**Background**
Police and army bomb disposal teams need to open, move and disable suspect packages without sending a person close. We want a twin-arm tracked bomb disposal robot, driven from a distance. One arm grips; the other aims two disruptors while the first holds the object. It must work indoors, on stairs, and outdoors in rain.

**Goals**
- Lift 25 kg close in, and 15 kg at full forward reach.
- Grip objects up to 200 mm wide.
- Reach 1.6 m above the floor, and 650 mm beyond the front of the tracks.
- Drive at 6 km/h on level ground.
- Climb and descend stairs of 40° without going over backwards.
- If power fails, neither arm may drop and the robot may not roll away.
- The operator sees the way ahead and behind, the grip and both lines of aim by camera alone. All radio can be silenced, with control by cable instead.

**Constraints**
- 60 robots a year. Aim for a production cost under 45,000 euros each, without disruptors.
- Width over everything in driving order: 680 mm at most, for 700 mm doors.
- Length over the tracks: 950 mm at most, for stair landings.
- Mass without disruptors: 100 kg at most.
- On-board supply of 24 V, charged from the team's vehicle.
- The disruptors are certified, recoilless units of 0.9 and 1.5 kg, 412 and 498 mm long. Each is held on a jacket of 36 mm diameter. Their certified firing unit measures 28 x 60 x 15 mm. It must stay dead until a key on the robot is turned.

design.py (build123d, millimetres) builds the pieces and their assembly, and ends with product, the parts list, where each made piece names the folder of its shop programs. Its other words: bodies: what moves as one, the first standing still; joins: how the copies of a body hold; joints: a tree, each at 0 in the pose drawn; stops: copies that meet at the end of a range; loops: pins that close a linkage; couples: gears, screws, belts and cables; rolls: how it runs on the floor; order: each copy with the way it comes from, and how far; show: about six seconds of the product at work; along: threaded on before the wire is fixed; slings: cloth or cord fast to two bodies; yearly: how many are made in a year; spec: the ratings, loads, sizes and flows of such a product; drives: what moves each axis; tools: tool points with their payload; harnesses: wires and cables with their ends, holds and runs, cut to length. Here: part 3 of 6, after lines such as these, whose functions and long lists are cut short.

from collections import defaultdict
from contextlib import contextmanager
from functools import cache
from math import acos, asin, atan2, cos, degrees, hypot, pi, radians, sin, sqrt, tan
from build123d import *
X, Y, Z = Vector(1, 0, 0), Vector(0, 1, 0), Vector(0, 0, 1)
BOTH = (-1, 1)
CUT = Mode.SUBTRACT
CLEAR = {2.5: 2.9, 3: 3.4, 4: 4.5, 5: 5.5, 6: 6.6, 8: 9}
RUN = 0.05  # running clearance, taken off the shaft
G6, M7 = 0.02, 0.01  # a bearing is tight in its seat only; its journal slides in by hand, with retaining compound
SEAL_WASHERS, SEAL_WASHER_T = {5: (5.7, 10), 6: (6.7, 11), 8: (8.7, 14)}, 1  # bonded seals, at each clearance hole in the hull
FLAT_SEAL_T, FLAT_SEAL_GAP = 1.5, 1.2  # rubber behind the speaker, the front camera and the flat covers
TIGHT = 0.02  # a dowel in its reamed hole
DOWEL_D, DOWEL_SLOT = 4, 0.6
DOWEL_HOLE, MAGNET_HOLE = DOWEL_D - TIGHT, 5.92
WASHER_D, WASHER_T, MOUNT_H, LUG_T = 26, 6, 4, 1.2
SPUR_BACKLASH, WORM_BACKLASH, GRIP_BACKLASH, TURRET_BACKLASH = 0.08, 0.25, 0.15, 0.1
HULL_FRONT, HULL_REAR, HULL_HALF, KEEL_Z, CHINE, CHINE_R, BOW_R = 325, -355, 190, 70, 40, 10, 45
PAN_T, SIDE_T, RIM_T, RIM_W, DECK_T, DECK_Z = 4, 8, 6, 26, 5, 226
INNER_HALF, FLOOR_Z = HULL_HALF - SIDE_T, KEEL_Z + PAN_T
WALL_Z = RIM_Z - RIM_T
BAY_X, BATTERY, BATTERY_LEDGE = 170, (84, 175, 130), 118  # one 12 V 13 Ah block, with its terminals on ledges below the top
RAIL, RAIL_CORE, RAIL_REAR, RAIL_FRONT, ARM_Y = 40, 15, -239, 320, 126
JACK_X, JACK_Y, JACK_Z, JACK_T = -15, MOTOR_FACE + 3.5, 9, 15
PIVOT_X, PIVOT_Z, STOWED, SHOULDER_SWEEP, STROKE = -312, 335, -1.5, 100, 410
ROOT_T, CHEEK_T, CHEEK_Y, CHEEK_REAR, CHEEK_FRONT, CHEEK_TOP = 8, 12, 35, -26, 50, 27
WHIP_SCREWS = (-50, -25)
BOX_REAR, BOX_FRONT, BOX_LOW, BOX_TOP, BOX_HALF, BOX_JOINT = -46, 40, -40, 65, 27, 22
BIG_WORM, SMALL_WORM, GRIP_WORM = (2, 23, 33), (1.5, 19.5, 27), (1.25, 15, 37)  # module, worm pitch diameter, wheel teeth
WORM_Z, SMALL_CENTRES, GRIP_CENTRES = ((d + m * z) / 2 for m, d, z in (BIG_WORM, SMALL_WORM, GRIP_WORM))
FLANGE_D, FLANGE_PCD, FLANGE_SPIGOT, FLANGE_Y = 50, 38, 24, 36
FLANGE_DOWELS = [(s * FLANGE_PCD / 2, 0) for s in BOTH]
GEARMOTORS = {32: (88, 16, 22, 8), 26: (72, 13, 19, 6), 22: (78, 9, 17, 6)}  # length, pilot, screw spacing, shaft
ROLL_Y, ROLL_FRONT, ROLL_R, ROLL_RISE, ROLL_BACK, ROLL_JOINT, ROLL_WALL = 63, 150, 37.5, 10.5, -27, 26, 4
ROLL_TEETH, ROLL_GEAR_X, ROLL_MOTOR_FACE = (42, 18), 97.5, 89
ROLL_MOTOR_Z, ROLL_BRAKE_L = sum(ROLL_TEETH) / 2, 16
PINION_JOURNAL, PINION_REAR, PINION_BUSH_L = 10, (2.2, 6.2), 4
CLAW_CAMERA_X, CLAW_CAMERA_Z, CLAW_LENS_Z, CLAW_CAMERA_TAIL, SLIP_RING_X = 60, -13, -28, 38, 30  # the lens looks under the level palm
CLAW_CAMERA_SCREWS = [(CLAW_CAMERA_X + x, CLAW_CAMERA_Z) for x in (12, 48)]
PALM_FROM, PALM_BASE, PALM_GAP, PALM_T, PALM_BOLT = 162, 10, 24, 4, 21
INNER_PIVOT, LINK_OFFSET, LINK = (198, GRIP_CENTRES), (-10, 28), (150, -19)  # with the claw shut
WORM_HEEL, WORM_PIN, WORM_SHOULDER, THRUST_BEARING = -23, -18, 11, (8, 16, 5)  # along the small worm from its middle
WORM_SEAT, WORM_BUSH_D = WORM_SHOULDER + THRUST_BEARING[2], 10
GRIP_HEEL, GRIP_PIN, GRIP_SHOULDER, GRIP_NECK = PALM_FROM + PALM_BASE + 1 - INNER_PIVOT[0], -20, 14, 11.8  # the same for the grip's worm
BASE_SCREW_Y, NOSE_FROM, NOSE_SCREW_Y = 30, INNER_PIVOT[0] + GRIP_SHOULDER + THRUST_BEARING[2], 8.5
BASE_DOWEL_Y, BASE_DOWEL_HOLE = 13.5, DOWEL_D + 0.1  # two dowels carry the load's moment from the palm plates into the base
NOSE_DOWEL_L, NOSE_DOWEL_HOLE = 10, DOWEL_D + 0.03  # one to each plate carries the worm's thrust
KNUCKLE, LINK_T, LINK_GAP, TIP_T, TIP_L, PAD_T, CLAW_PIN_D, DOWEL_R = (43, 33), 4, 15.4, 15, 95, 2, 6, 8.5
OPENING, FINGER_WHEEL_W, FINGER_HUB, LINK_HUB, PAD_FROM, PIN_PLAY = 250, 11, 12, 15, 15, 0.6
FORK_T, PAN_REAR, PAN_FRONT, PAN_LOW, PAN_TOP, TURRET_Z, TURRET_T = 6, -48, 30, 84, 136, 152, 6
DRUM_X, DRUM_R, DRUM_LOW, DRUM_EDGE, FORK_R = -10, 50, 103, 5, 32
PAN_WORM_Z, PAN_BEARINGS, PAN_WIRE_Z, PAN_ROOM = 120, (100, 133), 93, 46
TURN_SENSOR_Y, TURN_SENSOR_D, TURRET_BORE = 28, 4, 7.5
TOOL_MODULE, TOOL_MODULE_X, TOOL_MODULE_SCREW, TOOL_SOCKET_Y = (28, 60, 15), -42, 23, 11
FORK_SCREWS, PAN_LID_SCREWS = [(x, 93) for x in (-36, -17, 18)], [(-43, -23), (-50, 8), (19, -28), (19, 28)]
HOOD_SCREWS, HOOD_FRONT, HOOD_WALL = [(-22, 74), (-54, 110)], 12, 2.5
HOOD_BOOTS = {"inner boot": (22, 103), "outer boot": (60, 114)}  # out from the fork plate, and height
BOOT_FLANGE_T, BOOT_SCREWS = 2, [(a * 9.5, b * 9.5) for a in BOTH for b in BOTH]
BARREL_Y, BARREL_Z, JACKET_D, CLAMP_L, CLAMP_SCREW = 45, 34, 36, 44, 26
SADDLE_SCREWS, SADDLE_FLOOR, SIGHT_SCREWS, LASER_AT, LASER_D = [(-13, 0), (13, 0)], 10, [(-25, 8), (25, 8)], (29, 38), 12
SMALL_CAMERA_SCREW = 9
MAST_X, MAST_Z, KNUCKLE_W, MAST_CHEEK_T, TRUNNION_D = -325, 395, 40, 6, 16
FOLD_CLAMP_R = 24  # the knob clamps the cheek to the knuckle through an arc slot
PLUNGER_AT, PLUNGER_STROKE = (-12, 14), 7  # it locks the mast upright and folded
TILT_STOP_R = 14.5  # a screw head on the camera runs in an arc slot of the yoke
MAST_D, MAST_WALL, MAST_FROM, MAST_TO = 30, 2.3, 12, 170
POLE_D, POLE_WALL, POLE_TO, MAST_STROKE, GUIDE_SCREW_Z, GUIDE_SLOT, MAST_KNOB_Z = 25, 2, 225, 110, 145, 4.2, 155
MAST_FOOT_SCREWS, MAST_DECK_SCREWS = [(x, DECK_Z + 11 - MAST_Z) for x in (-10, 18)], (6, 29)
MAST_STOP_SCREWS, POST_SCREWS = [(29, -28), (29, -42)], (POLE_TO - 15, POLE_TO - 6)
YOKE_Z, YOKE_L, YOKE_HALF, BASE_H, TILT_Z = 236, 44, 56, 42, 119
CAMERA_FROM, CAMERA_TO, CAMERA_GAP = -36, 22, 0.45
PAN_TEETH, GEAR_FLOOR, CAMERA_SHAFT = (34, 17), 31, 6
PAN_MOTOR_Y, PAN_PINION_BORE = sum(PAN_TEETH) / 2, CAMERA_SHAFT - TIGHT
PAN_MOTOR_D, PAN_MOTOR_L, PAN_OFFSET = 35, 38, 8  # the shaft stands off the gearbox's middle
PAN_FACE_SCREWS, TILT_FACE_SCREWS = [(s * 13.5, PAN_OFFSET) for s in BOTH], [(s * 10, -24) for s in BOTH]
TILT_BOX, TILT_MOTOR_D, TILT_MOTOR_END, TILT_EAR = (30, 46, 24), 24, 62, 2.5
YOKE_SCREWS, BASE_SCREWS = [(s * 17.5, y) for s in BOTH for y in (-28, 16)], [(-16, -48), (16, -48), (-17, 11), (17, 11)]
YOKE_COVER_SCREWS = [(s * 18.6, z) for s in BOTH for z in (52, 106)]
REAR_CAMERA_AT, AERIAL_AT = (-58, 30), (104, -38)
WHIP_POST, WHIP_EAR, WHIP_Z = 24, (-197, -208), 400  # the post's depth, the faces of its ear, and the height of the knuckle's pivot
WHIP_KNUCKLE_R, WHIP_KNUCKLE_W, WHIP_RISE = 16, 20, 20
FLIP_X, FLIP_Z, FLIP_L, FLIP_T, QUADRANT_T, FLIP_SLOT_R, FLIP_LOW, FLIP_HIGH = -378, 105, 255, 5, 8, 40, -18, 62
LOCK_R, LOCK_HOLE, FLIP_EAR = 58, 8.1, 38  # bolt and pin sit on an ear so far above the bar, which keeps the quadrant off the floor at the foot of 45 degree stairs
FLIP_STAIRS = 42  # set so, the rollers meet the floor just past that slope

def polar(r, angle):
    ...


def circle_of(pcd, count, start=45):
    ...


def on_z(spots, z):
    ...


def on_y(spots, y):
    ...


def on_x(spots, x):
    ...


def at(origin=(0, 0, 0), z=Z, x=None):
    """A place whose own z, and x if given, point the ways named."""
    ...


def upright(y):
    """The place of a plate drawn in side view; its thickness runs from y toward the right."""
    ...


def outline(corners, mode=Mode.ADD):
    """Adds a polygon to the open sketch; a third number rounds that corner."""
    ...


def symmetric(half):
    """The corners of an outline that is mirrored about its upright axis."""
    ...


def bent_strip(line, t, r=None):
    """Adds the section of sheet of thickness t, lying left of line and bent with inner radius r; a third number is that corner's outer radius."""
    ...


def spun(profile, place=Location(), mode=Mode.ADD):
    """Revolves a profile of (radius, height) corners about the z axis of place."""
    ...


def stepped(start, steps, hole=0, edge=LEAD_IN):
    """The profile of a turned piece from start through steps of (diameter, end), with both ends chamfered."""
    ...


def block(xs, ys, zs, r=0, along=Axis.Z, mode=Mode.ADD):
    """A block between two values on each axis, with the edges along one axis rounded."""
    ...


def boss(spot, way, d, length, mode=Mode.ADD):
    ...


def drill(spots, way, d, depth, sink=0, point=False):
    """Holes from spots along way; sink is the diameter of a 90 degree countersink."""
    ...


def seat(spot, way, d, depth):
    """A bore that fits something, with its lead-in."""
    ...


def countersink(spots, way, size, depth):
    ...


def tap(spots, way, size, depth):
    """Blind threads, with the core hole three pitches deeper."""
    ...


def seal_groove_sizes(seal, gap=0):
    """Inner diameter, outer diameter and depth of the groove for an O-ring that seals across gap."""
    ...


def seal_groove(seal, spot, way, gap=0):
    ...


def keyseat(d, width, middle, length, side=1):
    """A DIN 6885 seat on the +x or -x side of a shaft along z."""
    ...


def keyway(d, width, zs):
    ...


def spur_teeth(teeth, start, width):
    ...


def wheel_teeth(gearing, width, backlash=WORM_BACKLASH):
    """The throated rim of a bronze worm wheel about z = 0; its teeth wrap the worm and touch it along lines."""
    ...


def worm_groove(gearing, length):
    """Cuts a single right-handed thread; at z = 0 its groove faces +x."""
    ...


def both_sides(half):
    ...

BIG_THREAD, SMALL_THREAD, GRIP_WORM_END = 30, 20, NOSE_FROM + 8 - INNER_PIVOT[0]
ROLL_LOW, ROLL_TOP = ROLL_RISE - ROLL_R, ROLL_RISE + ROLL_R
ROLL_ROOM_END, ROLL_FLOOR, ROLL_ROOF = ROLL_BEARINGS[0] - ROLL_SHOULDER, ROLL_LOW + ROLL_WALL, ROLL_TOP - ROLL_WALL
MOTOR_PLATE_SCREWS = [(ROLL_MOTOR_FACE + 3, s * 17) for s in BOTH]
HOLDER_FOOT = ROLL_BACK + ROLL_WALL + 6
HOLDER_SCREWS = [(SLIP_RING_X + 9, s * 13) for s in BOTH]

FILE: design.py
def pinion_bore():
    """Fits the motor's shaft and its flat."""
    with BuildSketch(mode=Mode.PRIVATE) as bore:
        Circle(3.02)
        with Locations((3.52, 0)):
            Rectangle(2, 6, mode=CUT)
    return bore.sketch

@cache
def make_roll_pinion():
    """It runs between two bushes, so that the motor's shaft carries only torque; z runs from the motor's face."""
    teeth, wall = ROLL_GEAR_X - ROLL_MOTOR_FACE, ROLL_ROOM_END - ROLL_MOTOR_FACE
    with BuildPart() as pinion:
        spun(stepped(PINION_REAR[0], [(PINION_JOURNAL - RUN, PINION_REAR[1]), (12.5, wall - 0.2), (PINION_JOURNAL - RUN, wall + PINION_BUSH_L + 0.3)], edge=0.3))
        spur_teeth(ROLL_TEETH[1], teeth, 7)
        extrude(pinion_bore(), wall, mode=CUT)
        drill([(0, 0, wall + PINION_BUSH_L + 0.3)], -Z, 6.5, PINION_BUSH_L + 0.5, point=True)
    return pinion.part


@cache
def make_pinion_bush():
    with BuildPart() as bush:
        spun(stepped(0, [(GEARMOTORS[26][1] + 0.04, PINION_BUSH_L)], PINION_JOURNAL, 0.3))
    return bush.part


@cache
def make_roll_motor_plate():
    _, pilot, spacing, _ = GEARMOTORS[26]
    top = ROLL_TOP - ROLL_WALL - ROLL_MOTOR_Z
    with BuildPart() as plate:
        block((-22, 22), (-12, top), (0, 6), 2)
        seat((0, 0, 0), Z, pilot, 6)
        drill([(s * spacing / 2, 0, 0) for s in BOTH], Z, CLEAR[3], 6)
        tap([(y, top, 3) for _, y in MOTOR_PLATE_SCREWS], -Y, 3, 8)
    return plate.part


@cache
def make_slip_ring_holder():
    with BuildPart() as holder:
        block((SLIP_RING_X + 3, SLIP_RING_X + 15), (HOLDER_FOOT, 9), (-9, 9))
        block((SLIP_RING_X + 3, SLIP_RING_X + 15), (ROLL_BACK + ROLL_WALL, HOLDER_FOOT), (-16.5, 16.5), 3, Axis.Y)
        drill([(SLIP_RING_X, 0, 0)], X, 12.6, 20)
        drill(on_y(HOLDER_SCREWS, ROLL_BACK + ROLL_WALL), Y, CLEAR[3], 6)
    return holder.part


GRIP_MOTOR_END = PALM_FROM - GEARMOTORS[22][0]


@cache
def make_rotor_cup():
    """Joins the slip ring's rotor to the back of the grip motor."""
    with BuildPart() as cup:
        spun(stepped(SLIP_RING_X + 20, [(25.5, GRIP_MOTOR_END + 8)], 6.2))
        drill([(0, 0, GRIP_MOTOR_END + 8)], -Z, 21.2, 8)
        drill([(0, 0, GRIP_MOTOR_END)], -Z, 19, GRIP_MOTOR_END - SLIP_RING_X - 25)
        block((-15, 15), (-6, 6), (SLIP_RING_X + 28, GRIP_MOTOR_END - 3), 3, Axis.X, CUT)
    return cup.part


@cache
def make_small_worm():
    module, d, _ = SMALL_WORM
    with BuildPart() as worm:
        spun(stepped(WORM_HEEL + RUN, [(15, -SMALL_THREAD / 2), (d + 2 * module, SMALL_THREAD / 2), (15, WORM_SHOULDER), (THRUST_BEARING[0] - RUN, WORM_SEAT + 8)]))
        worm_groove(SMALL_WORM, SMALL_THREAD)
        drill([(0, 0, WORM_HEEL)], Z, 6.02, 11, point=True)
        drill([(7.5, 0, WORM_PIN)], -X, 2.5 - TIGHT, 15)
    return worm.part


@cache
def make_grip_worm():
    module, d, _ = GRIP_WORM
    with BuildPart() as worm:
        spun(stepped(GRIP_HEEL + RUN, [(GRIP_NECK, -SMALL_THREAD / 2), (d + 2 * module, SMALL_THREAD / 2), (GRIP_NECK, GRIP_SHOULDER), (THRUST_BEARING[0] - RUN, GRIP_WORM_END)]))
        worm_groove(GRIP_WORM, SMALL_THREAD)
        drill([(0, 0, GRIP_HEEL)], Z, 6.02, 11, point=True)
        drill([(GRIP_NECK / 2, 0, GRIP_PIN)], -X, 2.5 - TIGHT, GRIP_NECK)
    return worm.part


@cache
def make_thrust_sleeve():
    """Takes the turret worm's thrust toward the motor into the fork plate."""
    with BuildPart() as sleeve:
        spun(stepped(0, [(16, FLANGE_Y + WORM_HEEL)], 6.2))
    return sleeve.part


@cache
def make_worm_bush():
    with BuildPart() as bush:
        spun(stepped(0, [(WORM_BUSH_D + 0.04, 8)], THRUST_BEARING[0], 0.3))
    return bush.part


@cache
def make_finger_wheel():
    with BuildPart() as wheel:
        wheel_teeth(GRIP_WORM, FINGER_WHEEL_W, GRIP_BACKLASH)
        Cylinder(FINGER_HUB, LINK_GAP)
        Hole(CLAW_PIN_D / 2)
        drill([(s * DOWEL_R, 0, LINK_GAP / 2) for s in BOTH], -Z, DOWEL_HOLE, LINK_GAP)
    return wheel.part


ACROSS_PALM = (-PALM_GAP / 2, PALM_GAP / 2)
PALM_BASE_SCREWS = [(PALM_FROM + PALM_BASE / 2, s * BASE_SCREW_Y) for s in BOTH]
PALM_NOSE_SCREWS = [(NOSE_FROM + 4.5, s * NOSE_SCREW_Y) for s in BOTH]
PALM_BASE_DOWELS, PALM_NOSE_DOWEL = [(PALM_BASE_SCREWS[0][0], s * BASE_DOWEL_Y) for s in BOTH], (PALM_NOSE_SCREWS[0][0], 0)
PALM_W = PALM_GAP + 2 * PALM_T
OUTER_PIVOT = (INNER_PIVOT[0] + LINK_OFFSET[0], INNER_PIVOT[1] + LINK_OFFSET[1])


@cache
def make_palm_base():
    _, pilot, spacing, _ = GEARMOTORS[22]
    front = PALM_FROM + PALM_BASE
    with BuildPart() as base:
        block((PALM_FROM, front), (-36, 36), ACROSS_PALM)
        seat((PALM_FROM, 0, 0), X, pilot, PALM_BASE)
        countersink([(front, s * spacing / 2 * cos(pi / 6), s * spacing / 4) for s in BOTH], -X, 3, PALM_BASE)
        countersink([(front, s * PALM_BOLT, 0) for s in BOTH], -X, 5, PALM_BASE)
        drill(on_z(PALM_BASE_DOWELS, PALM_GAP / 2), -Z, DOWEL_HOLE, PALM_GAP)
        for s in BOTH:
            tap(on_z(PALM_BASE_SCREWS, s * PALM_GAP / 2), -s * Z, 4, 7.5)
    return base.part


@cache
def make_palm_nose():
    with BuildPart() as nose:
        block((NOSE_FROM, NOSE_FROM + 10), (-13, 13), ACROSS_PALM)
        seat((NOSE_FROM, 0, 0), X, WORM_BUSH_D, 10)
        drill([(*PALM_NOSE_DOWEL, PALM_GAP / 2)], -Z, DOWEL_HOLE, PALM_GAP)
        for s in BOTH:
            tap(on_z(PALM_NOSE_SCREWS, s * PALM_GAP / 2), -s * Z, 4, 7.5)
    return nose.part


@cache
def make_palm_plate():
    with BuildPart() as plate:
        with BuildSketch():
            outline(both_sides([(PALM_FROM, 37, 4), (180, 66, 8), (196, 66, 8), (NOSE_FROM + 10, 28, 12)]))
        extrude(amount=PALM_T)
        drill(on_z(both_sides([INNER_PIVOT, OUTER_PIVOT]), 0), Z, CLAW_PIN_D, PALM_T)
        drill(on_z(PALM_BASE_SCREWS + PALM_NOSE_SCREWS, 0), Z, CLEAR[4], PALM_T)
        drill(on_z(PALM_BASE_DOWELS, 0), Z, BASE_DOWEL_HOLE, PALM_T)
        drill([(*PALM_NOSE_DOWEL, 0)], Z, NOSE_DOWEL_HOLE, PALM_T)
    return plate.part


def bar(start, end, width, mode=Mode.ADD):
    """Adds a round-ended bar to the open sketch."""
    SlotCenterPoint((Vector(*start) + Vector(*end)) / 2, end, width, mode=mode)


def between(start, end, shares):
    return [Vector(*start) * (1 - share) + Vector(*end) * share for share in shares]


INNER_KNEE = (49, 41)


@cache
def make_inner_link():
    """Straight outside from knee to tip, and hollowed inside to the claw's oval opening."""
    x, y = LINK
    with BuildPart() as link:
        with BuildSketch():
            outline([(0, 0), (*INNER_KNEE, 2), (x + 2.5, y + 5), (x - 2.5, y - 5), (98, 3, 120), (54, 17, 40), (20, -7, 20), (0, -7)])
            outline([(35, 17, 1.2), (48, 32, 1.2), (48, 20, 1.2)], CUT)
            outline([(52, 21, 1.2), (52, 33, 1.2), (78, 18.5, 1.2)], CUT)
            Circle(LINK_HUB)
            with Locations(LINK):
                Circle(7)
            with Locations((0, DOWEL_R)):  # one dowel places the link on its wheel, and the other clocks it by this slot
                SlotCenterToCenter(DOWEL_SLOT, DOWEL_D, rotation=90, mode=CUT)
        extrude(amount=LINK_T)
        drill([(0, -DOWEL_R, 0)], Z, DOWEL_HOLE, LINK_T)
        drill([(0, 0, 0)], Z, CLAW_PIN_D + 0.5, LINK_T)  # the wheel's bronze hub is the bearing
        drill([(*LINK, 0)], Z, CLAW_PIN_D, LINK_T)
        drill(between((98, 9), LINK, (0, 0.3, 0.6)), Z, 2.5, LINK_T)
    return link.part


@cache
def make_outer_link():
    """Two straight legs that meet in a sharp knee."""
    (u, v), (x, y) = KNUCKLE, LINK
    with BuildPart() as link:
        with BuildSketch():
            outline([(-4, 5), (u - 1, v + 9, 2), (x + 2, y + 4.5), (x - 2, y - 4.5), (u + 1, v - 7, 6), (3.5, -4.5)])
            with Locations((0, 0), LINK):
                Circle(7)
            for window in ((0.22, 0.42), (0.58, 0.78)):
                bar(*between((-0.5, 0.5), (u - 0.5, v + 0.5), window), 4.5, CUT)
        extrude(amount=LINK_T)
        drill(on_z([(0, 0), LINK], 0), Z, CLAW_PIN_D, LINK_T)
        drill([(*KNUCKLE, 0)], Z, CLEAR[4], LINK_T)
        drill(between(KNUCKLE, LINK, (0.25, 0.4, 0.55, 0.7)), Z, 2.5, LINK_T)
    return link.part


@cache
def make_knuckle_post():
    with BuildPart() as post:
        spun(stepped(-LINK_GAP / 2, [(12, LINK_GAP / 2)], 4))
    return post.part


@cache
def make_gear_guard():
    """Shuts a finger's wheel and the worm in with their grease, and spaces the outer links; it is open toward the worm and the palm's base."""
    (x, y), rear, front, low = INNER_PIVOT, PALM_FROM + PALM_BASE + 0.2, NOSE_FROM + 10, 13.2
    room = GRIP_WORM[0] * (GRIP_WORM[2] / 2 + 1.3) + 0.6
    with BuildPart() as guard:
        with BuildSketch():
            outline([(rear, low), (front, low), (front, y + room + 3, 27), (x - 3, y + room + 3), (OUTER_PIVOT[0] - 3, OUTER_PIVOT[1] + 2), (rear, y + 16, 10)])
        extrude(amount=LINK_GAP / 2 - 0.3, both=True)
        boss((*OUTER_PIVOT, 0.15 - LINK_GAP / 2), Z, 11, LINK_GAP - 0.3)
        with BuildSketch():
            outline([(rear, low), (front, low), (front, y - 8.5), (rear, y - 8.5)])
            with Locations(INNER_PIVOT):
                Circle(LINK_HUB + 0.4, mode=CUT)
        extrude(amount=PALM_GAP / 2 - 0.15, both=True)
        with BuildSketch():
            bar((x, 0), INNER_PIVOT, 2 * room)
            outline([(rear - 1, 0), (x, 0), (x, y + 5), (rear - 1, y + 5)])
        extrude(amount=FINGER_WHEEL_W / 2 + 0.5, both=True, mode=CUT)
        with BuildSketch():
            bar((x, 0), INNER_PIVOT, 2 * FINGER_HUB + 0.8)
        extrude(amount=PALM_GAP, both=True, mode=CUT)
        drill([(*OUTER_PIVOT, LINK_GAP / 2)], -Z, CLAW_PIN_D + 0.3, LINK_GAP)
    return guard.part


JAW = PAD_T - INNER_PIVOT[1] - LINK[1]


@cache
def make_fingertip():
    with BuildPart() as tip:
        with BuildSketch():
            outline([(-7, JAW, 7), (TIP_L, JAW), (TIP_L, 9, 3), (68, 4, 30), (22, 11, 20), (-3, 36, 9), (-22, 36, 8)])
        extrude(amount=TIP_T)
        with BuildSketch(Plane.XZ):  # the slit and cross hole take a blade or hook
            with Locations((TIP_L, TIP_T / 2)):
                SlotOverall(110, 6)
        extrude(amount=20, both=True, mode=CUT)
        drill([(TIP_L - 8, 0, 0)], Z, CLEAR[4], TIP_T)
        drill(on_z([(0, 0), LINK_OFFSET], 0), Z, CLAW_PIN_D, TIP_T)
    return tip.part


@cache
def make_finger_pad():
    with BuildPart() as pad:
        block((PAD_FROM, TIP_L), (-TIP_T / 2, TIP_T / 2), (0, PAD_T), 1)
    return pad.part


def claw_pin(grip):
    with BuildPart() as pin:
        spun(stepped(-grip - PIN_PLAY, [(CLAW_PIN_D - RUN, 0), (10, 2.5)], edge=0.3))
        tap([(0, 0, -grip - PIN_PLAY)], Z, 4, 9)
    return pin.part


@cache
def make_palm_pin():
    """Of quenched and tempered bar: the finger's wheel bends it between the palm plates."""
    return claw_pin(PALM_W)


@cache
def make_tip_pin():
    return claw_pin(LINK_GAP + 2 * LINK_T)


@cache
def make_claw_camera():
    """On the roll cover's face z = 0, looking along +x and in toward the fingers."""
    with BuildPart() as camera:
        with BuildSketch(Plane.XZ.shift_origin((CLAW_CAMERA_X, 0, 0))):
            outline([(0, 0), (56, 0), (68, 30, 2), (40, 42, 3), (0, 42, 3)])
        extrude(amount=26, both=True)
        spun([(0, 0), (9, 0), (9, 6), (7.5, 6), (7, 4), (0, 4.6)], at((CLAW_CAMERA_X + 60.5, CLAW_CAMERA_Z - CLAW_LENS_Z, 16), (5, 0, -2)))
        with Locations(at((CLAW_CAMERA_X + 60.5, -10, 16), (5, 0, -2), Y)), GridLocations(6, 6, 3, 3):  # lamps
            Cylinder(2, 6)
        spun(stepped(0, [(22, 12), (17, 30), (10, CLAW_CAMERA_TAIL)], edge=1), at((CLAW_CAMERA_X, 0, 20), -X))
        drill([(x, 0, 0) for x, _ in CLAW_CAMERA_SCREWS], Z, 4, 9)
    return camera.part


# ---------------------------------------------------------------- disruptor head

def fork_blank(top):
    """A round boss on the tilt axis, a waist, and the corners of top from front to rear."""
    with BuildSketch(mode=Mode.PRIVATE) as blank:
        outline([polar(FORK_R, 20), (18, 48, 50), *top, (-20, 52, 30), polar(FORK_R, 165)])
        Circle(FORK_R)
    extrude(blank.sketch, FORK_T)
    drill(on_z(FORK_SCREWS, 0), Z, CLEAR[5], FORK_T)


PAN_MOTOR_SCREWS = [(-SMALL_CENTRES, PAN_WORM_Z + s * GEARMOTORS[22][2] / 2) for s in BOTH]


@cache
def make_drive_fork_plate():
    with BuildPart() as plate:
        fork_blank([(26, PAN_LOW, 30), (26, PAN_TOP + 2, 22), (-61, PAN_TOP + 2, 24), (-61, PAN_LOW + 8, 24)])
        seat((0, 0, FORK_T), -Z, FLANGE_SPIGOT, FORK_T)
        drill(on_z(circle_of(FLANGE_PCD, 4), 0), Z, CLEAR[5], FORK_T)
        drill(on_z(FLANGE_DOWELS, 0), Z, 6.1, FORK_T)
        drill([(-SMALL_CENTRES, PAN_WORM_Z, 0)], Z, GEARMOTORS[22][1], FORK_T)
        countersink(on_z(PAN_MOTOR_SCREWS, FORK_T), -Z, 3, FORK_T)
        drill([(0, PAN_WIRE_Z, 0)], Z, 9, FORK_T)
        drill(on_z(HOOD_SCREWS, 0), Z, 4, FORK_T)
    return plate.part


@cache
def make_idler_fork_plate():
    with BuildPart() as plate:
        fork_blank([(30, DRUM_LOW - 0.5, 10), (-60, DRUM_LOW - 0.5, 9)])
        drill([(0, 0, 0)], Z, 8.2, FORK_T)
    return plate.part


@cache
def make_fork_spacer():
    with BuildPart() as spacer:
        spun(stepped(0, [(WASHER_D, FLANGE_Y - BOX_JOINT)], 8.2))
    return spacer.part


def drum(low, high, edge=0):
    """The turret's round body, with a flat for the fork plate that carries the motor."""
    spun([(0, low), (DRUM_R, low), (DRUM_R, high, edge) if edge else (DRUM_R, high), (0, high)], at((DRUM_X, 0, 0), Z, Y))
    block((-2 * DRUM_R, DRUM_R), (FLANGE_Y, DRUM_R + 1), (low, high), mode=CUT)


@cache
def make_turret_housing():
    with BuildPart() as housing:
        drum(PAN_LOW, PAN_TOP)
        with BuildSketch(Plane.XY.offset(PAN_LOW)):  # its foot fits between the fork plates
            Circle(2 * DRUM_R)
            outline(both_sides([(PAN_REAR, FLANGE_Y), (PAN_FRONT, FLANGE_Y)]), CUT)
        extrude(amount=DRUM_LOW - PAN_LOW, mode=CUT)
        # wheel room, bearing seat, wire room and worm bore
        seat((0, 0, PAN_TOP), -Z, PAN_ROOM, PAN_TOP - PAN_BEARINGS[0] - 9)
        seat((0, 0, PAN_BEARINGS[0] + 9), -Z, 32 - M7, 9)
        drill([(0, 0, PAN_BEARINGS[0])], -Z, 27, 13)
        drill([(0, FLANGE_Y, PAN_WIRE_Z)], -Y, 11.5, FLANGE_Y - 8)
        drill([(0, TURN_SENSOR_Y, PAN_TOP)], -Z, 5.5, PAN_TOP - PAN_WIRE_Z)
        drill([(-SMALL_CENTRES, FLANGE_Y, PAN_WORM_Z)], -Y, 24, FLANGE_Y + WORM_SEAT)
        drill([(-SMALL_CENTRES, -WORM_SEAT, PAN_WORM_Z)], -Y, WORM_BUSH_D, 11, point=True)
        tap(on_z(PAN_LID_SCREWS, PAN_TOP), -Z, 4, 9)
        for s in BOTH:
            tap(on_y(FORK_SCREWS, s * FLANGE_Y), -s * Y, 5, 11)
    return housing.part


@cache
def make_turret_lid(edge=DRUM_EDGE):
    with BuildPart() as lid:
        drum(PAN_TOP, PAN_TOP + 8, edge)
        boss((0, 0, PAN_BEARINGS[1]), Z, PAN_ROOM - RUN, 4)
        seat((0, 0, PAN_BEARINGS[1]), Z, 32 - M7, 9)
        drill([(0, 0, PAN_TOP + 8)], -Z, 27, 3)
        drill([(0, TURN_SENSOR_Y, PAN_TOP)], Z, TURN_SENSOR_D + 0.1, 8)
        seal_groove("Turret seal", (0, 0, PAN_TOP + 8), -Z, 1)  # the ring's drag on the flange keeps the aim within the backlash
        drill(on_z(PAN_LID_SCREWS, PAN_TOP), Z, CLEAR[4], 8)
    return lid.part


@cache
def make_turret_shaft():
    with BuildPart() as shaft:
        spun(stepped(PAN_BEARINGS[0], [(15 - G6, PAN_BEARINGS[1] + 9), (20, PAN_TOP + 9), (FLANGE_D, TURRET_Z), (FLANGE_SPIGOT - RUN, TURRET_Z + 3)], TURRET_BORE))
        keyseat(15, 4, PAN_WORM_Z, 16)
        drill(on_z(circle_of(FLANGE_PCD, 4), TURRET_Z), -Z, 5, 7)
    return shaft.part


@cache
def make_turret_bung():
    with BuildPart() as bung:
        spun(stepped(-4, [(TURRET_BORE + 0.3, 0), (11, 1.5)], 3.5))
    return bung.part


@cache
def make_turret_wheel():
    low, high = PAN_BEARINGS[0] + 9 - PAN_WORM_Z, PAN_BEARINGS[1] - PAN_WORM_Z
    with BuildPart() as wheel:
        wheel_teeth(SMALL_WORM, 12, TURRET_BACKLASH)
        spun(stepped(low, [(20.4, low + 1), (24, high - 1), (20.4, high)], edge=0))
        Hole(7.51)
        keyway(15, 4, (low, high))
        drill([(-12, 0, 8.5)], X, 4, 7)
    return wheel.part


@cache
def make_turret_plate():
    with BuildPart() as plate:
        block((TOOL_MODULE_X - TOOL_MODULE[0] / 2, CLAMP_L / 2), (-TOOL_MODULE[1] / 2, TOOL_MODULE[1] / 2), (0, TURRET_T), 3)
        block((-30, CLAMP_L / 2), (-BARREL_Y - 32, BARREL_Y + 32), (0, TURRET_T), 3)
        seat((0, 0, 0), Z, FLANGE_SPIGOT, TURRET_T)
        countersink(on_z(circle_of(FLANGE_PCD, 4), TURRET_T), -Z, 5, TURRET_T)
        drill([(x, y + s * BARREL_Y, 0) for x, y in SADDLE_SCREWS for s in BOTH], Z, 5, TURRET_T)
        drill([(TOOL_MODULE_X, s * TOOL_MODULE_SCREW, 0) for s in BOTH], Z, CLEAR[4], TURRET_T)
    return plate.part


@cache
def make_tool_module():
    """The envelope of the certified unit that the disruptors plug into."""
    length, width, height = TOOL_MODULE
    with BuildPart() as module:
        block((-length / 2, length / 2), (-width / 2, width / 2), (0, height), 3)
        drill([(0, s * TOOL_MODULE_SCREW, 0) for s in BOTH], Z, 4, 8)
        drill([(-length / 2, s * TOOL_SOCKET_Y, height / 2) for s in BOTH], X, 8, 7.5)  # M8 sockets
    return module.part


@cache
def make_saddle():
    with BuildPart() as saddle:
        block((-CLAMP_L / 2, CLAMP_L / 2), (-32, 32), (0, BARREL_Z - 1))
        boss((-CLAMP_L / 2, 0, BARREL_Z), X, JACKET_D, CLAMP_L, CUT)
        tap([(0, s * CLAMP_SCREW, BARREL_Z - 1) for s in BOTH], -Z, 6, 15)
        drill(on_z(SADDLE_SCREWS, 0), Z, CLEAR[5], SADDLE_FLOOR)
        drill(on_z(SADDLE_SCREWS, SADDLE_FLOOR), Z, 10, BARREL_Z)
        tap(on_x(SIGHT_SCREWS, CLAMP_L / 2), -X, 4, 9)
    return saddle.part


@cache
def make_clamp_cap():
    with BuildPart() as cap:
        with BuildSketch():
            outline(symmetric([(34, 1), (34, 18, 2), (17, 18, 7), (10, 25, 12)]))
            Circle(JACKET_D / 2, mode=CUT)
        extrude(amount=20)
        drill([(s * CLAMP_SCREW, 18, 10) for s in BOTH], -Y, CLEAR[6], 17)
    return cap.part


SIGHT_CAMERA_Z = 3


@cache
def make_sight_plate():
    with BuildPart() as plate:
        with BuildSketch():
            outline(symmetric([(32, -5, 4), (39, 28, 10), (39, 48, 9), (19, 48, 9), (19, BARREL_Z - 19, 18)]))
        extrude(amount=8)
        drill([(s * LASER_AT[0], LASER_AT[1], 0) for s in BOTH], Z, LASER_D + 0.1, 8)
        drill(on_z(SIGHT_SCREWS, 0), Z, CLEAR[4], 8)
        countersink([(s * SMALL_CAMERA_SCREW, SIGHT_CAMERA_Z, 0) for s in BOTH], Z, 3, 8)
    return plate.part


@cache
def make_laser():
    with BuildPart() as laser:
        spun(stepped(-8, [(LASER_D, 0), (17, 32)]))
        drill([(0, 0, 32)], -Z, 6, 2)
    return laser.part


@cache
def make_disruptor(rear, breech, muzzle, capped):
    """The solid envelope of a certified unit, along z from its clamp."""
    with BuildPart() as envelope:
        front = [(20, muzzle - 36), (32, muzzle - 8), (18, muzzle)] if capped else [(20, muzzle)]
        spun(stepped(rear, [(16, rear + 8), (33, rear + 34), (breech, -60), *front], edge=2))
    return envelope.part


@cache
def make_jacket(end, d):
    with BuildPart() as jacket:
        spun(stepped(-60, [(JACKET_D, 60), (d, end)], 20, 1))
    return jacket.part


HOOD_L = 90


def hood_shell(inset):
    rear, front, low, top = PAN_REAR + inset, HOOD_FRONT - inset, PAN_LOW - 4 + inset, PAN_TOP + 2 - inset
    with BuildPart(mode=Mode.PRIVATE) as shell:
        with BuildSketch():
            outline([(rear, low, 20 - inset), (front, low, 10 - inset), (front, top, 10 - inset), (rear, top, 24 - inset)])
        extrude(amount=inset - HOOD_L)
        fillet(shell.edges().group_by(Axis.Z)[0], 9 - inset)
    return shell.part


@cache
def make_motor_hood():
    """Covers the turret's motor and the head's wiring; z runs in toward the fork plate."""
    with BuildPart() as hood:
        add(hood_shell(0))
        with Locations(on_z(HOOD_SCREWS, -2)):
            Cylinder(7, 4)
        add(hood_shell(HOOD_WALL), mode=CUT)
        drill([(HOOD_FRONT, z, -out) for out, z in HOOD_BOOTS.values()], -X, 10.2, HOOD_WALL)
        for spot in [(HOOD_FRONT, z + v, u - out) for out, z in HOOD_BOOTS.values() for u, v in BOOT_SCREWS]:
            boss(spot, -X, 6.5, 7)
            drill([spot], -X, 2.3, 7)
        drill(on_z(HOOD_SCREWS, 0), -Z, CLEAR[4], 4)
    return hood.part


@cache
def make_hood_boot():
    with BuildPart() as boot:
        block((-13, 13), (-13, 13), (0, BOOT_FLANGE_T), 3)
        spun(stepped(-HOOD_WALL, [(10, 0), (19, 8), (14, 15)]))
        drill(on_z(circle_of(19.6, 12), 8), -Z, 2, 5)
        drill([(0, 0, 15)], -Z, 3.7, 15 + HOOD_WALL)
        drill(on_z(BOOT_SCREWS, 0), Z, CLEAR[3], BOOT_FLANGE_T)
    return boot.part


# ---------------------------------------------------------------- camera mast

MAST_SOLE = DECK_Z - MAST_Z
ACROSS_KNUCKLE = (-KNUCKLE_W / 2, KNUCKLE_W / 2)
REAR_CAMERA_SCREWS = [(REAR_CAMERA_AT[0] + s * SMALL_CAMERA_SCREW, REAR_CAMERA_AT[1]) for s in BOTH]


@cache
def make_mast_foot():
    with BuildPart() as foot:
        block((-20, 38), ACROSS_KNUCKLE, (MAST_SOLE, MAST_SOLE + 20))
        drill([(x, 0, MAST_SOLE) for x in MAST_DECK_SCREWS], Z, 6, 20)
        for s in BOTH:
            tap(on_y(MAST_FOOT_SCREWS, s * KNUCKLE_W / 2), -s * Y, 5, 12)
    return foot.part


@cache
def make_mast_stop():
    """The knuckle meets its back when the mast stands, and its top when it lies."""
    with BuildPart() as stop:
        block((KNUCKLE_W / 2, KNUCKLE_W / 2 + 20), ACROSS_KNUCKLE, (-50, -KNUCKLE_W / 2))
        for s in BOTH:
            tap(on_y(MAST_STOP_SCREWS, s * KNUCKLE_W / 2), -s * Y, 5, 12)
    return stop.part


@cache
def make_mast_cheek():
    with BuildPart() as cheek:
        with BuildSketch():
            outline([(-20, MAST_SOLE), (38, MAST_SOLE), (38, 0, 10), (10, 24, 15), (-40, 40, 15), (-76, 40, 6), (-76, 20, 6), (-45, 20, 10), (-34, -20, 15), (-20, -36, 10)])
            with BuildLine(mode=Mode.PRIVATE) as arc:
                CenterArc((0, 0), FOLD_CLAMP_R, 177, 96)
            SlotArc(arc.edge(), CLEAR[8], mode=CUT)
            with Locations((9, -98)):
                SlotOverall(80, 26, rotation=90, mode=CUT)
        extrude(amount=MAST_CHEEK_T)
        drill([(0, 0, 0)], Z, TRUNNION_D, MAST_CHEEK_T)
        drill([(*PLUNGER_AT, 0)], Z, 10, MAST_CHEEK_T)
        drill(on_z(MAST_FOOT_SCREWS + MAST_STOP_SCREWS, 0), Z, CLEAR[5], MAST_CHEEK_T)
        drill(on_z(REAR_CAMERA_SCREWS, 0), Z, CLEAR[3], MAST_CHEEK_T)
    return cheek.part


@cache
def make_knuckle():
    half, end = KNUCKLE_W / 2 - RUN, KNUCKLE_W / 2 + MAST_CHEEK_T - 0.5
    with BuildPart() as knuckle:
        block(ACROSS_KNUCKLE, (-half, half), (-32, 40), 2, Axis.Y)
        boss((0, -end, 0), Y, TRUNNION_D - RUN, 2 * end)
        seat((0, 0, 40), -Z, MAST_D + 0.1, 40 - MAST_FROM)
        drill([(0, 0, -32)], Z, 20, 32 + MAST_FROM)
        drill([(0, half, -FOLD_CLAMP_R)], -Y, 8, half)
        drill(on_y([PLUNGER_AT, (-PLUNGER_AT[1], PLUNGER_AT[0])], -half), Y, 6.1, 6.5, point=True)
    return knuckle.part


@cache
def make_plunger():
    with BuildPart() as body:
        spun(stepped(0.2 - MAST_CHEEK_T, [(10, 0), (14, 14)], 6.05))
        boss((0, 0, 2), Z, 8.1, PLUNGER_STROKE + 2, CUT)
    return body.part


@cache
def make_plunger_pin():
    with BuildPart() as pin:
        spun(stepped(-MAST_CHEEK_T - 6, [(6, 2), (8, 4), (6, 14.2), (11, 20), (18, 26)]))
    return pin.part


@cache
def make_mast_tube():
    with BuildPart() as tube:
        spun(stepped(MAST_FROM, [(MAST_D, MAST_TO)], MAST_D - 2 * MAST_WALL, 0))
        drill([(MAST_D / 2, 0, GUIDE_SCREW_Z)], -X, CLEAR[4], 5)
        drill([(-MAST_D / 2, 0, MAST_KNOB_Z)], X, CLEAR[6], 5)
    return tube.part


@cache
def make_mast_collar():
    with BuildPart() as collar:
        with BuildSketch(Plane.XY.offset(MAST_TO - 35)):
            outline(both_sides([(20, 20, 15), (-14, 20, 12), (-26, 8, 2)]))
        extrude(amount=35)
        seat((0, 0, MAST_TO - 35), Z, MAST_D + 0.1, 35)
        drill([(20, 0, GUIDE_SCREW_Z)], -X, 4, 7)
        drill([(-26, 0, MAST_KNOB_Z)], X, 6, 13)
    return collar.part


@cache
def make_mast_pole():
    with BuildPart() as pole:
        spun(stepped(MAST_FROM, [(POLE_D, POLE_TO)], POLE_D - 2 * POLE_WALL, 0))
        with BuildSketch(Plane.YZ):  # the guide screw's slot
            with Locations((0, GUIDE_SCREW_Z - MAST_STROKE / 2)):
                SlotCenterToCenter(MAST_STROKE, GUIDE_SLOT, rotation=90)
        extrude(amount=POLE_D, mode=CUT)
        drill([(-POLE_D / 2, 0, z) for z in POST_SCREWS], X, CLEAR[4], 4)
    return pole.part


POST_TOP = YOKE_Z + GEAR_FLOOR + 7


@cache
def make_mast_post():
    with BuildPart() as post:
        spun(stepped(POLE_TO - 20, [(POLE_D - 2 * POLE_WALL - 0.1, POLE_TO), (28, YOKE_Z - 3), (19.8, YOKE_Z), (17 - G6, POST_TOP)], 9))
        drill([(0, 0, POST_TOP)], -Z, 12.5, 19)
        drill([(-POLE_D / 2, 0, z) for z in POST_SCREWS], X, 4, 10)
    return post.part


@cache
def make_sun_gear():
    with BuildPart() as gear:
        spun(stepped(0, [(19.8, 2)], edge=0))
        spur_teeth(PAN_TEETH[0], 1, 6)
        Hole((17 - G6 - 0.04) / 2)
    return gear.part


@cache
def make_pan_pinion():
    with BuildPart() as pinion:
        spur_teeth(PAN_TEETH[1], 0, 6)
        Hole(PAN_PINION_BORE / 2)
    return pinion.part


YOKE_PLAN = ((-YOKE_L / 2, YOKE_L / 2), (-YOKE_HALF, YOKE_HALF))
BASE_WIRE_Y = 47


@cache
def make_yoke_base():
    with BuildPart() as base:
        block(*YOKE_PLAN, (0, BASE_H), 3)
        with BuildSketch(Plane.XY.offset(GEAR_FLOOR)):  # gear room
            outline(symmetric([(19, -19, 18), (19, 6, 6), (12.5, 16, 5), (19, 25, 10), (19, 52, 6)]))
        extrude(amount=BASE_H, mode=CUT)
        block((-19, 19), (PAN_MOTOR_Y - 10, 52), (0, GEAR_FLOOR - 4), 6, mode=CUT)  # motor room
        seat((0, 0, 0), Z, 26 - M7, 5)
        seat((0, 0, GEAR_FLOOR), -Z, 26 - M7, 5)
        drill([(0, 0, 0)], Z, 23, GEAR_FLOOR)
        drill([(0, PAN_MOTOR_Y, GEAR_FLOOR)], -Z, 10, 4)
        drill([(0, BASE_WIRE_Y, GEAR_FLOOR)], -Z, 7, 4)
        drill([(x, PAN_MOTOR_Y + y, GEAR_FLOOR) for x, y in PAN_FACE_SCREWS], -Z, CLEAR[3], 4)
        tap(on_z(YOKE_SCREWS, BASE_H), -Z, 3, 7.5)
        tap(on_z(BASE_SCREWS, 0), Z, 3, 7.5)
    return base.part


@cache
def make_base_cover():
    with BuildPart() as cover:
        block(*YOKE_PLAN, (0, 2), 3)
        drill([(0, 0, 0)], Z, 22, 2)
        drill([(0, PAN_MOTOR_Y + PAN_OFFSET, 0)], Z, PAN_MOTOR_D + 0.5, 2)
        drill(on_z(BASE_SCREWS, 0), Z, CLEAR[3], 2)
    return cover.part


def yoke_arm_outline():
    outline(symmetric([(YOKE_L / 2, BASE_H), (YOKE_L / 2, TILT_Z + 22, 21)]))

YOKE_SIDE, YOKE_FLOOR = YOKE_HALF - 2 - FLAT_SEAL_GAP, BASE_H + 14
YOKE_ROOM = symmetric([(TILT_BOX[0] / 2 + 0.4, BASE_H + 3, 3), (TILT_BOX[0] / 2 + 0.4, TILT_Z + 16, 14)])
TILT_MOTOR_FACE, TILT_PIN_FACE = CAMERA_TO + 6, CAMERA_FROM - 5


@cache
def make_yoke():
    with BuildPart() as yoke:
        with BuildSketch(Plane.XZ):
            yoke_arm_outline()
        extrude(amount=YOKE_SIDE, both=True)
        block((-30, 30), (CAMERA_FROM - CAMERA_GAP, CAMERA_TO + CAMERA_GAP), (YOKE_FLOOR, 200), mode=CUT)
        for face, reach in ((TILT_MOTOR_FACE, -30), (TILT_PIN_FACE, 30)):  # hollow arms
            with BuildSketch(Plane.XZ.offset(-face)):
                outline(YOKE_ROOM)
            extrude(amount=reach, mode=CUT)
        block((-9, 9), (-YOKE_SIDE, YOKE_SIDE), (BASE_H + 3, YOKE_FLOOR - 2), mode=CUT)  # wire tunnel
        drill([(0, 0, BASE_H)], Z, 6.2, 4)
        drill([(0, BASE_WIRE_Y, BASE_H)], Z, 7, 4)
        drill([(0, CAMERA_FROM, TILT_Z)], -Y, 10.1, 6)
        with BuildSketch(Plane.XZ.offset(-CAMERA_FROM)):
            short = degrees(0.3 / TILT_STOP_R)  # the slot is 0.3 wider a side than the stop's head
            with BuildLine(mode=Mode.PRIVATE) as arc:
                CenterArc((0, TILT_Z), TILT_STOP_R, 180 + short, 180 - 2 * short)
            SlotArc(arc.edge(), 7.6)
        extrude(amount=CAMERA_FROM - TILT_PIN_FACE, mode=CUT)
        drill([(0, CAMERA_TO, TILT_Z)], Y, 10.1, 8)
        drill([(x, CAMERA_TO, TILT_Z + z) for x, z in TILT_FACE_SCREWS], Y, 2.3, 8)
        drill(on_z(YOKE_SCREWS, BASE_H), Z, CLEAR[3], 14)
        for s in BOTH:
            drill(on_y(YOKE_COVER_SCREWS, s * YOKE_SIDE), -s * Y, 2.3, 9)
    return yoke.part


@cache
def make_yoke_cover():
    with BuildPart() as cover:
        with BuildSketch():
            yoke_arm_outline()
        extrude(amount=2)
        drill(on_z(YOKE_COVER_SCREWS, 0), Z, CLEAR[3], 2)
    return cover.part


@cache
def make_tilt_pin():
    with BuildPart() as pin:
        spun(stepped(-1.5, [(15, 0), (10 - RUN, 13)], 7, 0.3))
    return pin.part


@cache
def make_yoke_gasket():
    with BuildPart() as gasket:
        with BuildSketch():
            yoke_arm_outline()
            outline(YOKE_ROOM, CUT)
        extrude(amount=FLAT_SEAL_T)
        drill(on_z(YOKE_COVER_SCREWS, 0), Z, 3, FLAT_SEAL_T)
    return gasket.part


@cache
def make_pan_gearmotor():
    """A spur gearbox on a flat motor, behind its face at z = 0, which has its solder tags too."""
    with BuildPart() as motor:
        spun(stepped(-PAN_MOTOR_L, [(PAN_MOTOR_D - 3, 6 - PAN_MOTOR_L), (PAN_MOTOR_D, 0)]), Pos(0, PAN_OFFSET))
        boss((0, 0, 0), Z, 9.9, 2)
        drill([(0, 0, 2)], -Z, CAMERA_SHAFT + RUN, 12)
        drill(on_z(PAN_FACE_SCREWS, 0), -Z, 3, 7)
    return motor.part


@cache
def make_tilt_gearmotor():
    """A flat worm and spur gearbox behind its face at z = 0, with the motor hanging under it."""
    width, height, depth = TILT_BOX
    with BuildPart() as motor:
        with BuildSketch():
            outline(symmetric([(width / 2, width / 2 - height, 2), (width / 2, width / 2, 13)]))
        extrude(amount=-depth)
        spun(stepped(0, [(TILT_MOTOR_D - 0.4, TILT_MOTOR_END)], edge=1), at((0, 0, -depth / 2), -Y))
        boss((0, 0, 0), Z, 9.9, 2)
        drill([(0, 0, 2)], -Z, CAMERA_SHAFT + RUN, 12)
        drill(on_z(TILT_FACE_SCREWS, 0), -Z, CLEAR[3], TILT_EAR)
        drill(on_z(TILT_FACE_SCREWS, -TILT_EAR), -Z, 7, depth)
    return motor.part


@cache
def make_camera_shaft(length, flat):
    with BuildPart() as shaft:
        spun(stepped(-9.9, [(CAMERA_SHAFT, length)], edge=0.3))
        if flat:
            block((CAMERA_SHAFT / 2 - 0.5, CAMERA_SHAFT), (-3, 3), (length - 9, length), mode=CUT)
    return shaft.part


@cache
def make_zoom_camera():
    middle = (CAMERA_FROM + CAMERA_TO) / 2
    with BuildPart() as camera:
        block((-52, 44), (CAMERA_FROM, CAMERA_TO), (-30, 30), 4, Axis.X)
        for s in BOTH:
            block((44, 52), (CAMERA_FROM + 4, CAMERA_TO - 4), (s * 21, s * 30), 2, Axis.X)  # lamp bars
            with Locations(at((52, middle, s * 25.5), X, Y)), GridLocations(5.5, 0, 7, 1):
                Cylinder(2, 2, mode=CUT)
        block((39.2, 40), (CAMERA_FROM, CAMERA_TO), (-30, 30), mode=CUT)  # the front cover's seam
        block((39.2, 40), (CAMERA_FROM + 0.6, CAMERA_TO - 0.6), (-29.4, 29.4), 3.4, Axis.X)
        spun([(0, 0), (20, 0), (20, 9), (17, 9), (16.5, 5), (0, 6.5)], at((44, middle, 0), X))
        drill([(0, CAMERA_FROM, -TILT_STOP_R)], Y, 4, 8)
        drill([(0, CAMERA_FROM, 0)], Y, 10, 24)
        with BuildSketch(Plane.XZ.offset(-CAMERA_TO)):
            Circle((CAMERA_SHAFT - TIGHT) / 2)
            with Locations((CAMERA_SHAFT / 2 + 0.5, 0)):
                Rectangle(2, 6, mode=CUT)
        extrude(amount=9, mode=CUT)
    return camera.part


AERIAL_Z, AERIAL_T = 8, 2.5


@cache
def make_aerial_bracket():
    face = -KNUCKLE_W / 2 - MAST_CHEEK_T
    with BuildPart() as bracket:
        with BuildSketch(Plane.YZ.offset(20)):
            bent_strip([(face, -50), (face, AERIAL_Z), (face - 21, AERIAL_Z)], AERIAL_T, AERIAL_T)
        extrude(amount=AERIAL_AT[0] - 6)
        drill(on_y(MAST_STOP_SCREWS, face), -Y, CLEAR[5], AERIAL_T)
        drill([(*AERIAL_AT, AERIAL_Z)], -Z, CLEAR[8], AERIAL_T)
    return bracket.part


@cache
def make_video_aerial():
    with BuildPart() as aerial:
        spun([(0, -9), (4, -9), (4, 0), (13.5, 0), (13.5, 45, 10), (8, 68, 20), (8, 172, 20), (11, 190, 10), (11, 210, 4), (0, 210)])
    return aerial.part


WHIP_X, WHIP_CHEEK_Y, WHIP_SEAT = PIVOT_X + CHEEK_REAR - WHIP_POST / 2, -ARM_Y - CHEEK_Y - CHEEK_T / 2, 7


@cache
def make_whip_bracket():
    """A post behind the cheek, which leans out past the actuator's rod; x = 0 is under the knuckle's pivot."""
    inner, outer, foot, half = *WHIP_EAR, PIVOT_Z + WHIP_SCREWS[0] - 10, WHIP_POST / 2
    with BuildPart() as bracket:
        with BuildSketch(Plane.YZ):
            outline([(WHIP_CHEEK_Y + 7, foot, 3), (WHIP_CHEEK_Y + 7, PIVOT_Z - 2, 10), (inner, PIVOT_Z + 32, 9), (inner, WHIP_Z + half),
                     (outer, WHIP_Z + half), (outer, PIVOT_Z + 10, 10), (WHIP_CHEEK_Y - 14, PIVOT_Z - 22, 12), (WHIP_CHEEK_Y - 14, foot, 3)])
        extrude(amount=half, both=True)
        fillet(bracket.edges().filter_by(Axis.Y).group_by(Axis.Z)[-1], half - 1)
        drill([(0, outer, WHIP_Z)], Y, 6, inner - outer)
        screws = [(-half, WHIP_CHEEK_Y, PIVOT_Z + z) for z in WHIP_SCREWS]
        drill(screws, X, CLEAR[5], WHIP_POST)
        drill(screws, X, 10, WHIP_POST - WHIP_SEAT)
    return bracket.part


@cache
def make_whip_knuckle():
    """The knob clamps it to the post at any slope; the aerial screws into its back, and the lead leaves by its front."""
    r = WHIP_KNUCKLE_R
    with BuildPart() as knuckle:
        with BuildSketch():
            outline([(-r, -r, r - 0.5), (r, -r, r - 0.5), (r, WHIP_RISE + 12, 7), (-r, WHIP_RISE + 12, 3)])
        extrude(amount=WHIP_KNUCKLE_W)
        drill([(0, 0, 0)], Z, 6.2, WHIP_KNUCKLE_W)
        drill([(-r, WHIP_RISE, WHIP_KNUCKLE_W / 2)], X, 8, 12)
        drill([(r, WHIP_RISE, WHIP_KNUCKLE_W / 2)], -X, 9, 2 * r - 12)
    return knuckle.part


@cache
def make_stalk(length, seal=None):
    """The whip aerial or the microphone, on its M8 stud."""
    with BuildPart() as stalk:
        spun(stepped(-9, [(8, 0), (17, 0.14 * length), (9, 0.85 * length), (7, length)], edge=0.5))
        if seal:
            seal_groove(seal, (0, 0, 0), Z)
    return stalk.part


# ---------------------------------------------------------------- anti-flip bar

@cache
def make_quadrant():
    wall = HULL_REAR - FLIP_X
    with BuildPart() as quadrant:
        with BuildSketch():
            outline([(wall, 69), (-42, 69, 35), (-72, 14, 9), (-6, -18, 12), (wall, 12)])
            with BuildLine(mode=Mode.PRIVATE) as arc:
                CenterArc((0, 0), FLIP_SLOT_R, 180 - FLIP_HIGH - FLIP_EAR, FLIP_HIGH - FLIP_LOW)
            SlotArc(arc.edge(), 8.6, mode=CUT)
        extrude(amount=QUADRANT_T)
        drill([(0, 0, 0)], Z, 10, QUADRANT_T)
        drill([(*polar(LOCK_R, 180 - rise - FLIP_EAR), 0) for rise in (FLIP_LOW, FLIP_STAIRS, FLIP_HIGH)], Z, LOCK_HOLE, QUADRANT_T)
    return quadrant.part


@cache
def make_keel_rib():
    """Inside the hull, in line with the quadrant, it leads the bar's moment into the chine and the floor."""
    wall, knee = HULL_REAR + PAN_T, CHINE - PAN_T * (1 - tan(pi / 8))
    with BuildPart() as rib:
        with BuildSketch():
            outline([(wall, FLIP_Z + 64), (wall, FLOOR_Z + knee, 8), (wall + knee, FLOOR_Z, 8), (wall + 100, FLOOR_Z), (wall + 100, FLOOR_Z + 8, 4), (wall + 16, FLIP_Z + 64, 4)])
        extrude(amount=QUADRANT_T)
    return rib.part


FLIP_BOLT_AT, LOCK_AT = polar(FLIP_SLOT_R, -FLIP_EAR), polar(LOCK_R, -FLIP_EAR)


@cache
def make_flip_bar():
    with BuildPart() as flip:
        with BuildSketch():
            bar((0, 0), (FLIP_L, 0), 28)
            outline([(0, 0), (0, -13), (45, -50, 10), (60, -38, 10), (70, -13), (70, 0)])
            with Locations((150, 0)), GridLocations(24, 0, 7, 1):
                Circle(6.5, mode=CUT)
        extrude(amount=FLIP_T)
        drill([(0, 0, 0)], Z, 10, FLIP_T)
        drill([(*LOCK_AT, 0)], Z, LOCK_HOLE, FLIP_T)
        drill([(*FLIP_BOLT_AT, 0)], Z, 8.2, FLIP_T)
        drill([(FLIP_L, 0, 0)], Z, 12, FLIP_T)
    return flip.part


FLIP_IN = QUADRANT_T / 2 + RUN
FLIP_OUT, ROLLER_END = FLIP_IN + FLIP_T, 56


@cache
def make_flip_pin():
    with BuildPart() as pin:
        spun(stepped(-FLIP_OUT, [(10 - RUN, FLIP_OUT), (16, FLIP_OUT + 4)], 6))
    return pin.part


@cache
def make_lock_pin():
    """Its handle bears on z = 0; the button on top frees the balls at its tip."""
    with BuildPart() as pin:
        spun(stepped(-27, [(8, 0), (13, 14), (19, 20), (6, 24)]))
    return pin.part


@cache
def make_roller_axle():
    with BuildPart() as shaft:
        spun(stepped(-ROLLER_END, [(9.9, -FLIP_OUT), (12.04, -FLIP_IN), (16, FLIP_IN), (12.04, FLIP_OUT), (9.9, ROLLER_END)]))
        for s in BOTH:
            tap([(0, 0, s * ROLLER_END)], -s * Z, 6, 12)
    return shaft.part


@cache
def make_roller():
    end = ROLLER_END - 0.2
    with BuildPart() as roller:
        spun([(5, FLIP_OUT + 0.2), (9, FLIP_OUT + 0.2), (9, end - 18), (22, end - 18), (25, end - 15), (25, end - 3), (22, end), (5, end)])
    return roller.part


# ---------------------------------------------------------------- assembly: places, bodies, joints and order

places, bodies = defaultdict(list), {"hull": []}
order, joins, joints, stops, loops, couples, drives, slings, tool_points = [], [], [], [], [], [], [], [], []
open_steps, mounts = [order], {}


def numbers(vector):
    return [round(v, 5) + 0.0 for v in vector]


def join(kind, first, *others):
    joins.extend([other, first, kind] for other in others)


class Link:
    """One moving body, and the frame in which its copies are placed."""

    def __init__(self, body, frame=Location()):
        self.body, self.frame = body, frame

    def __mul__(self, place):
        return Link(self.body, self.frame * place)

    def point(self, *p):
        return numbers((self.frame * Pos(*p)).position)

    def way(self, v):
        return numbers(((self.frame * Pos(*v)).position - self.frame.position).normalized())

    def copy(self, piece, place=Location()):
        places[piece].append(self.frame * place)
        bodies.setdefault(self.body, []).append(f"{piece}-{len(places[piece])}")
        return bodies[self.body][-1]

    def step(self, names, way=None, travel=60, lowered=0, **how):
        """One step of the order; way is the side that the copies come from, once they are lowered into the hull."""
        if lowered:
            how["path"] = [numbers(Vector(self.way(way)) * travel), [-0.15 * self.point(0, 0, 0)[0], 0, lowered]]
        elif way is not None and "path" not in how:
            how.update({"from": self.way(way), "travel": travel})
        open_steps[-1].append({"put": names, **how})

    def put(self, piece, place=Location(), way=None, travel=60, **how):
        name = self.copy(piece, place)
        self.step([name], way, travel, **how)
        return name

    def screws(self, piece, spots, way, travel=None, **how):
        """Screws, nuts or washers that bear on spots and face along way."""
        names = [self.copy(piece, at(p, way)) for p in spots]
        self.step(names, way, travel or float(piece.rpartition("x")[2]) + 2, **how)
        return names

    def sealed(self, d, piece, spots, way, travel=None, **how):
        """Screws or nuts on sealing washers."""
        self.screws(f"Sealing washer M{d}", spots, way, travel or 5, **how)
        self.screws(piece, [Vector(p) + way * SEAL_WASHER_T for p in spots], way, travel, **how)

    @contextmanager
    def group(self, name, way=None, travel=60, **how):
        """Its steps are built aside, and then put as one."""
        open_steps.append([])
        yield
        steps = open_steps.pop()
        open_steps[-1].append({"group": name, "steps": steps})
        self.step(["@" + name], way, travel, **how)

    def joint(self, name, place=Location(), axis=Z, kind="hinge", **more):
        child = Link(name, self.frame * place)
        joints.append({"name": name, "type": kind, "on": self.body, "moves": name, "at": child.point(0, 0, 0), "axis": child.way(axis), **more})
        return child

    def unit(self, fixed, moving, link, way=None, travel=60, turn=Location()):
        """The two parts of a bought unit: one in this frame, one in that of link."""
        pair = [self.copy(fixed), link.copy(moving, turn)]
        self.step(pair, way, travel)
        return pair

    def bearing(self, size, spot, way, housing, shaft, travel=60, play=0):
        """Pressed into housing until it stands on spot; gives the inner ring, which turns with shaft."""
        seated = self * at(spot, way)
        outer, inner = seated.unit(f"Bearing {size} outer", f"Bearing {size} inner", Link(shaft.body, seated.frame), Z, travel, Pos(0, 0, play))
        join("press", housing, outer)
        return inner

    def o_ring(self, seal, spot, way, gap=0):
        """In the groove that is cut from spot along way, squeezed alike on both sides."""
        self.put(seal, at(Vector(spot) + way * (seal_groove_sizes(seal, gap)[2] - gap) / 2, way), -way, 20)

    def shims(self, piece, x, face):
        """On the top and the left of a plug or piston."""
        return [self.put(piece, at(X * x + way * face, way, X), way, 5) for way in (Y, Z)]

    def pinned_worm(self, piece, pin, length, height):
        worm = self.put(piece, way=Z)
        join("press", worm, self.put(pin, at((-length / 2, 0, height), X), X, 20))
        return worm

    def end_washer(self, spot, way, travel=8):
        self.put("End washer", at(spot, way), way, travel)
        self.screws("Countersunk screw M8x20", [Vector(spot) + way * WASHER_T], way)

    def tie_mount(self, name, on, spot, up, along, **how):
        seated = self * at(spot, up, along)
        mounts[name] = seated, seated.put("Tie mount", way=Z, **{"travel": 8, **how})
        join("glue", on, mounts[name][1])

    def retain(self, spot, way):
        self.screws("Washer M6", [spot], way, 5)
        self.screws("Button screw M6x12", [Vector(spot) + way * 1.6], way)


def couple(follows, drive, ratio, *between, **more):
    couples.append({"follows": follows.body, "drive": drive.body, "ratio": ratio, "between": list(between), **more})


def drive(link, by, rated, peak, speed, **more):
    drives.append({"joint": link.body, "by": by, "rated": rated, "peak": peak, "speed": speed, **more})


hull = Link("hull")
SIDES = {-1: "right", 1: "left"}
links, sockets = {}, {"right lift": "Small socket-4", "left lift": "Small socket-5"}


def build_hull():
    pan = hull.put("Hull pan")
    join("weld", pan, hull.put("Battery tray", Pos(BAY_X, 0, FLOOR_Z), Z, 160))  # all seams are TIG welds
    join("weld", pan, hull.put("Keel rib", upright(QUADRANT_T / 2), X + Z, 220))
    join("weld", pan, *(hull.put("Jack lug", at((JACK_X, s * JACK_Y, FLOOR_Z), X), Z, 160) for s in BOTH))
    sides = [hull.put("Hull side", upright(s * (HULL_HALF - SIDE_T / 2) + SIDE_T / 2), s * Y) for s in BOTH]
    join("weld", pan, *sides)
    join("weld", hull.put("Hull rim", Pos(0, 0, WALL_Z), Z), pan, *sides)
    join("weld", pan, hull.put("Quadrant", Pos(FLIP_X, 0, FLIP_Z) * upright(QUADRANT_T / 2), -X))
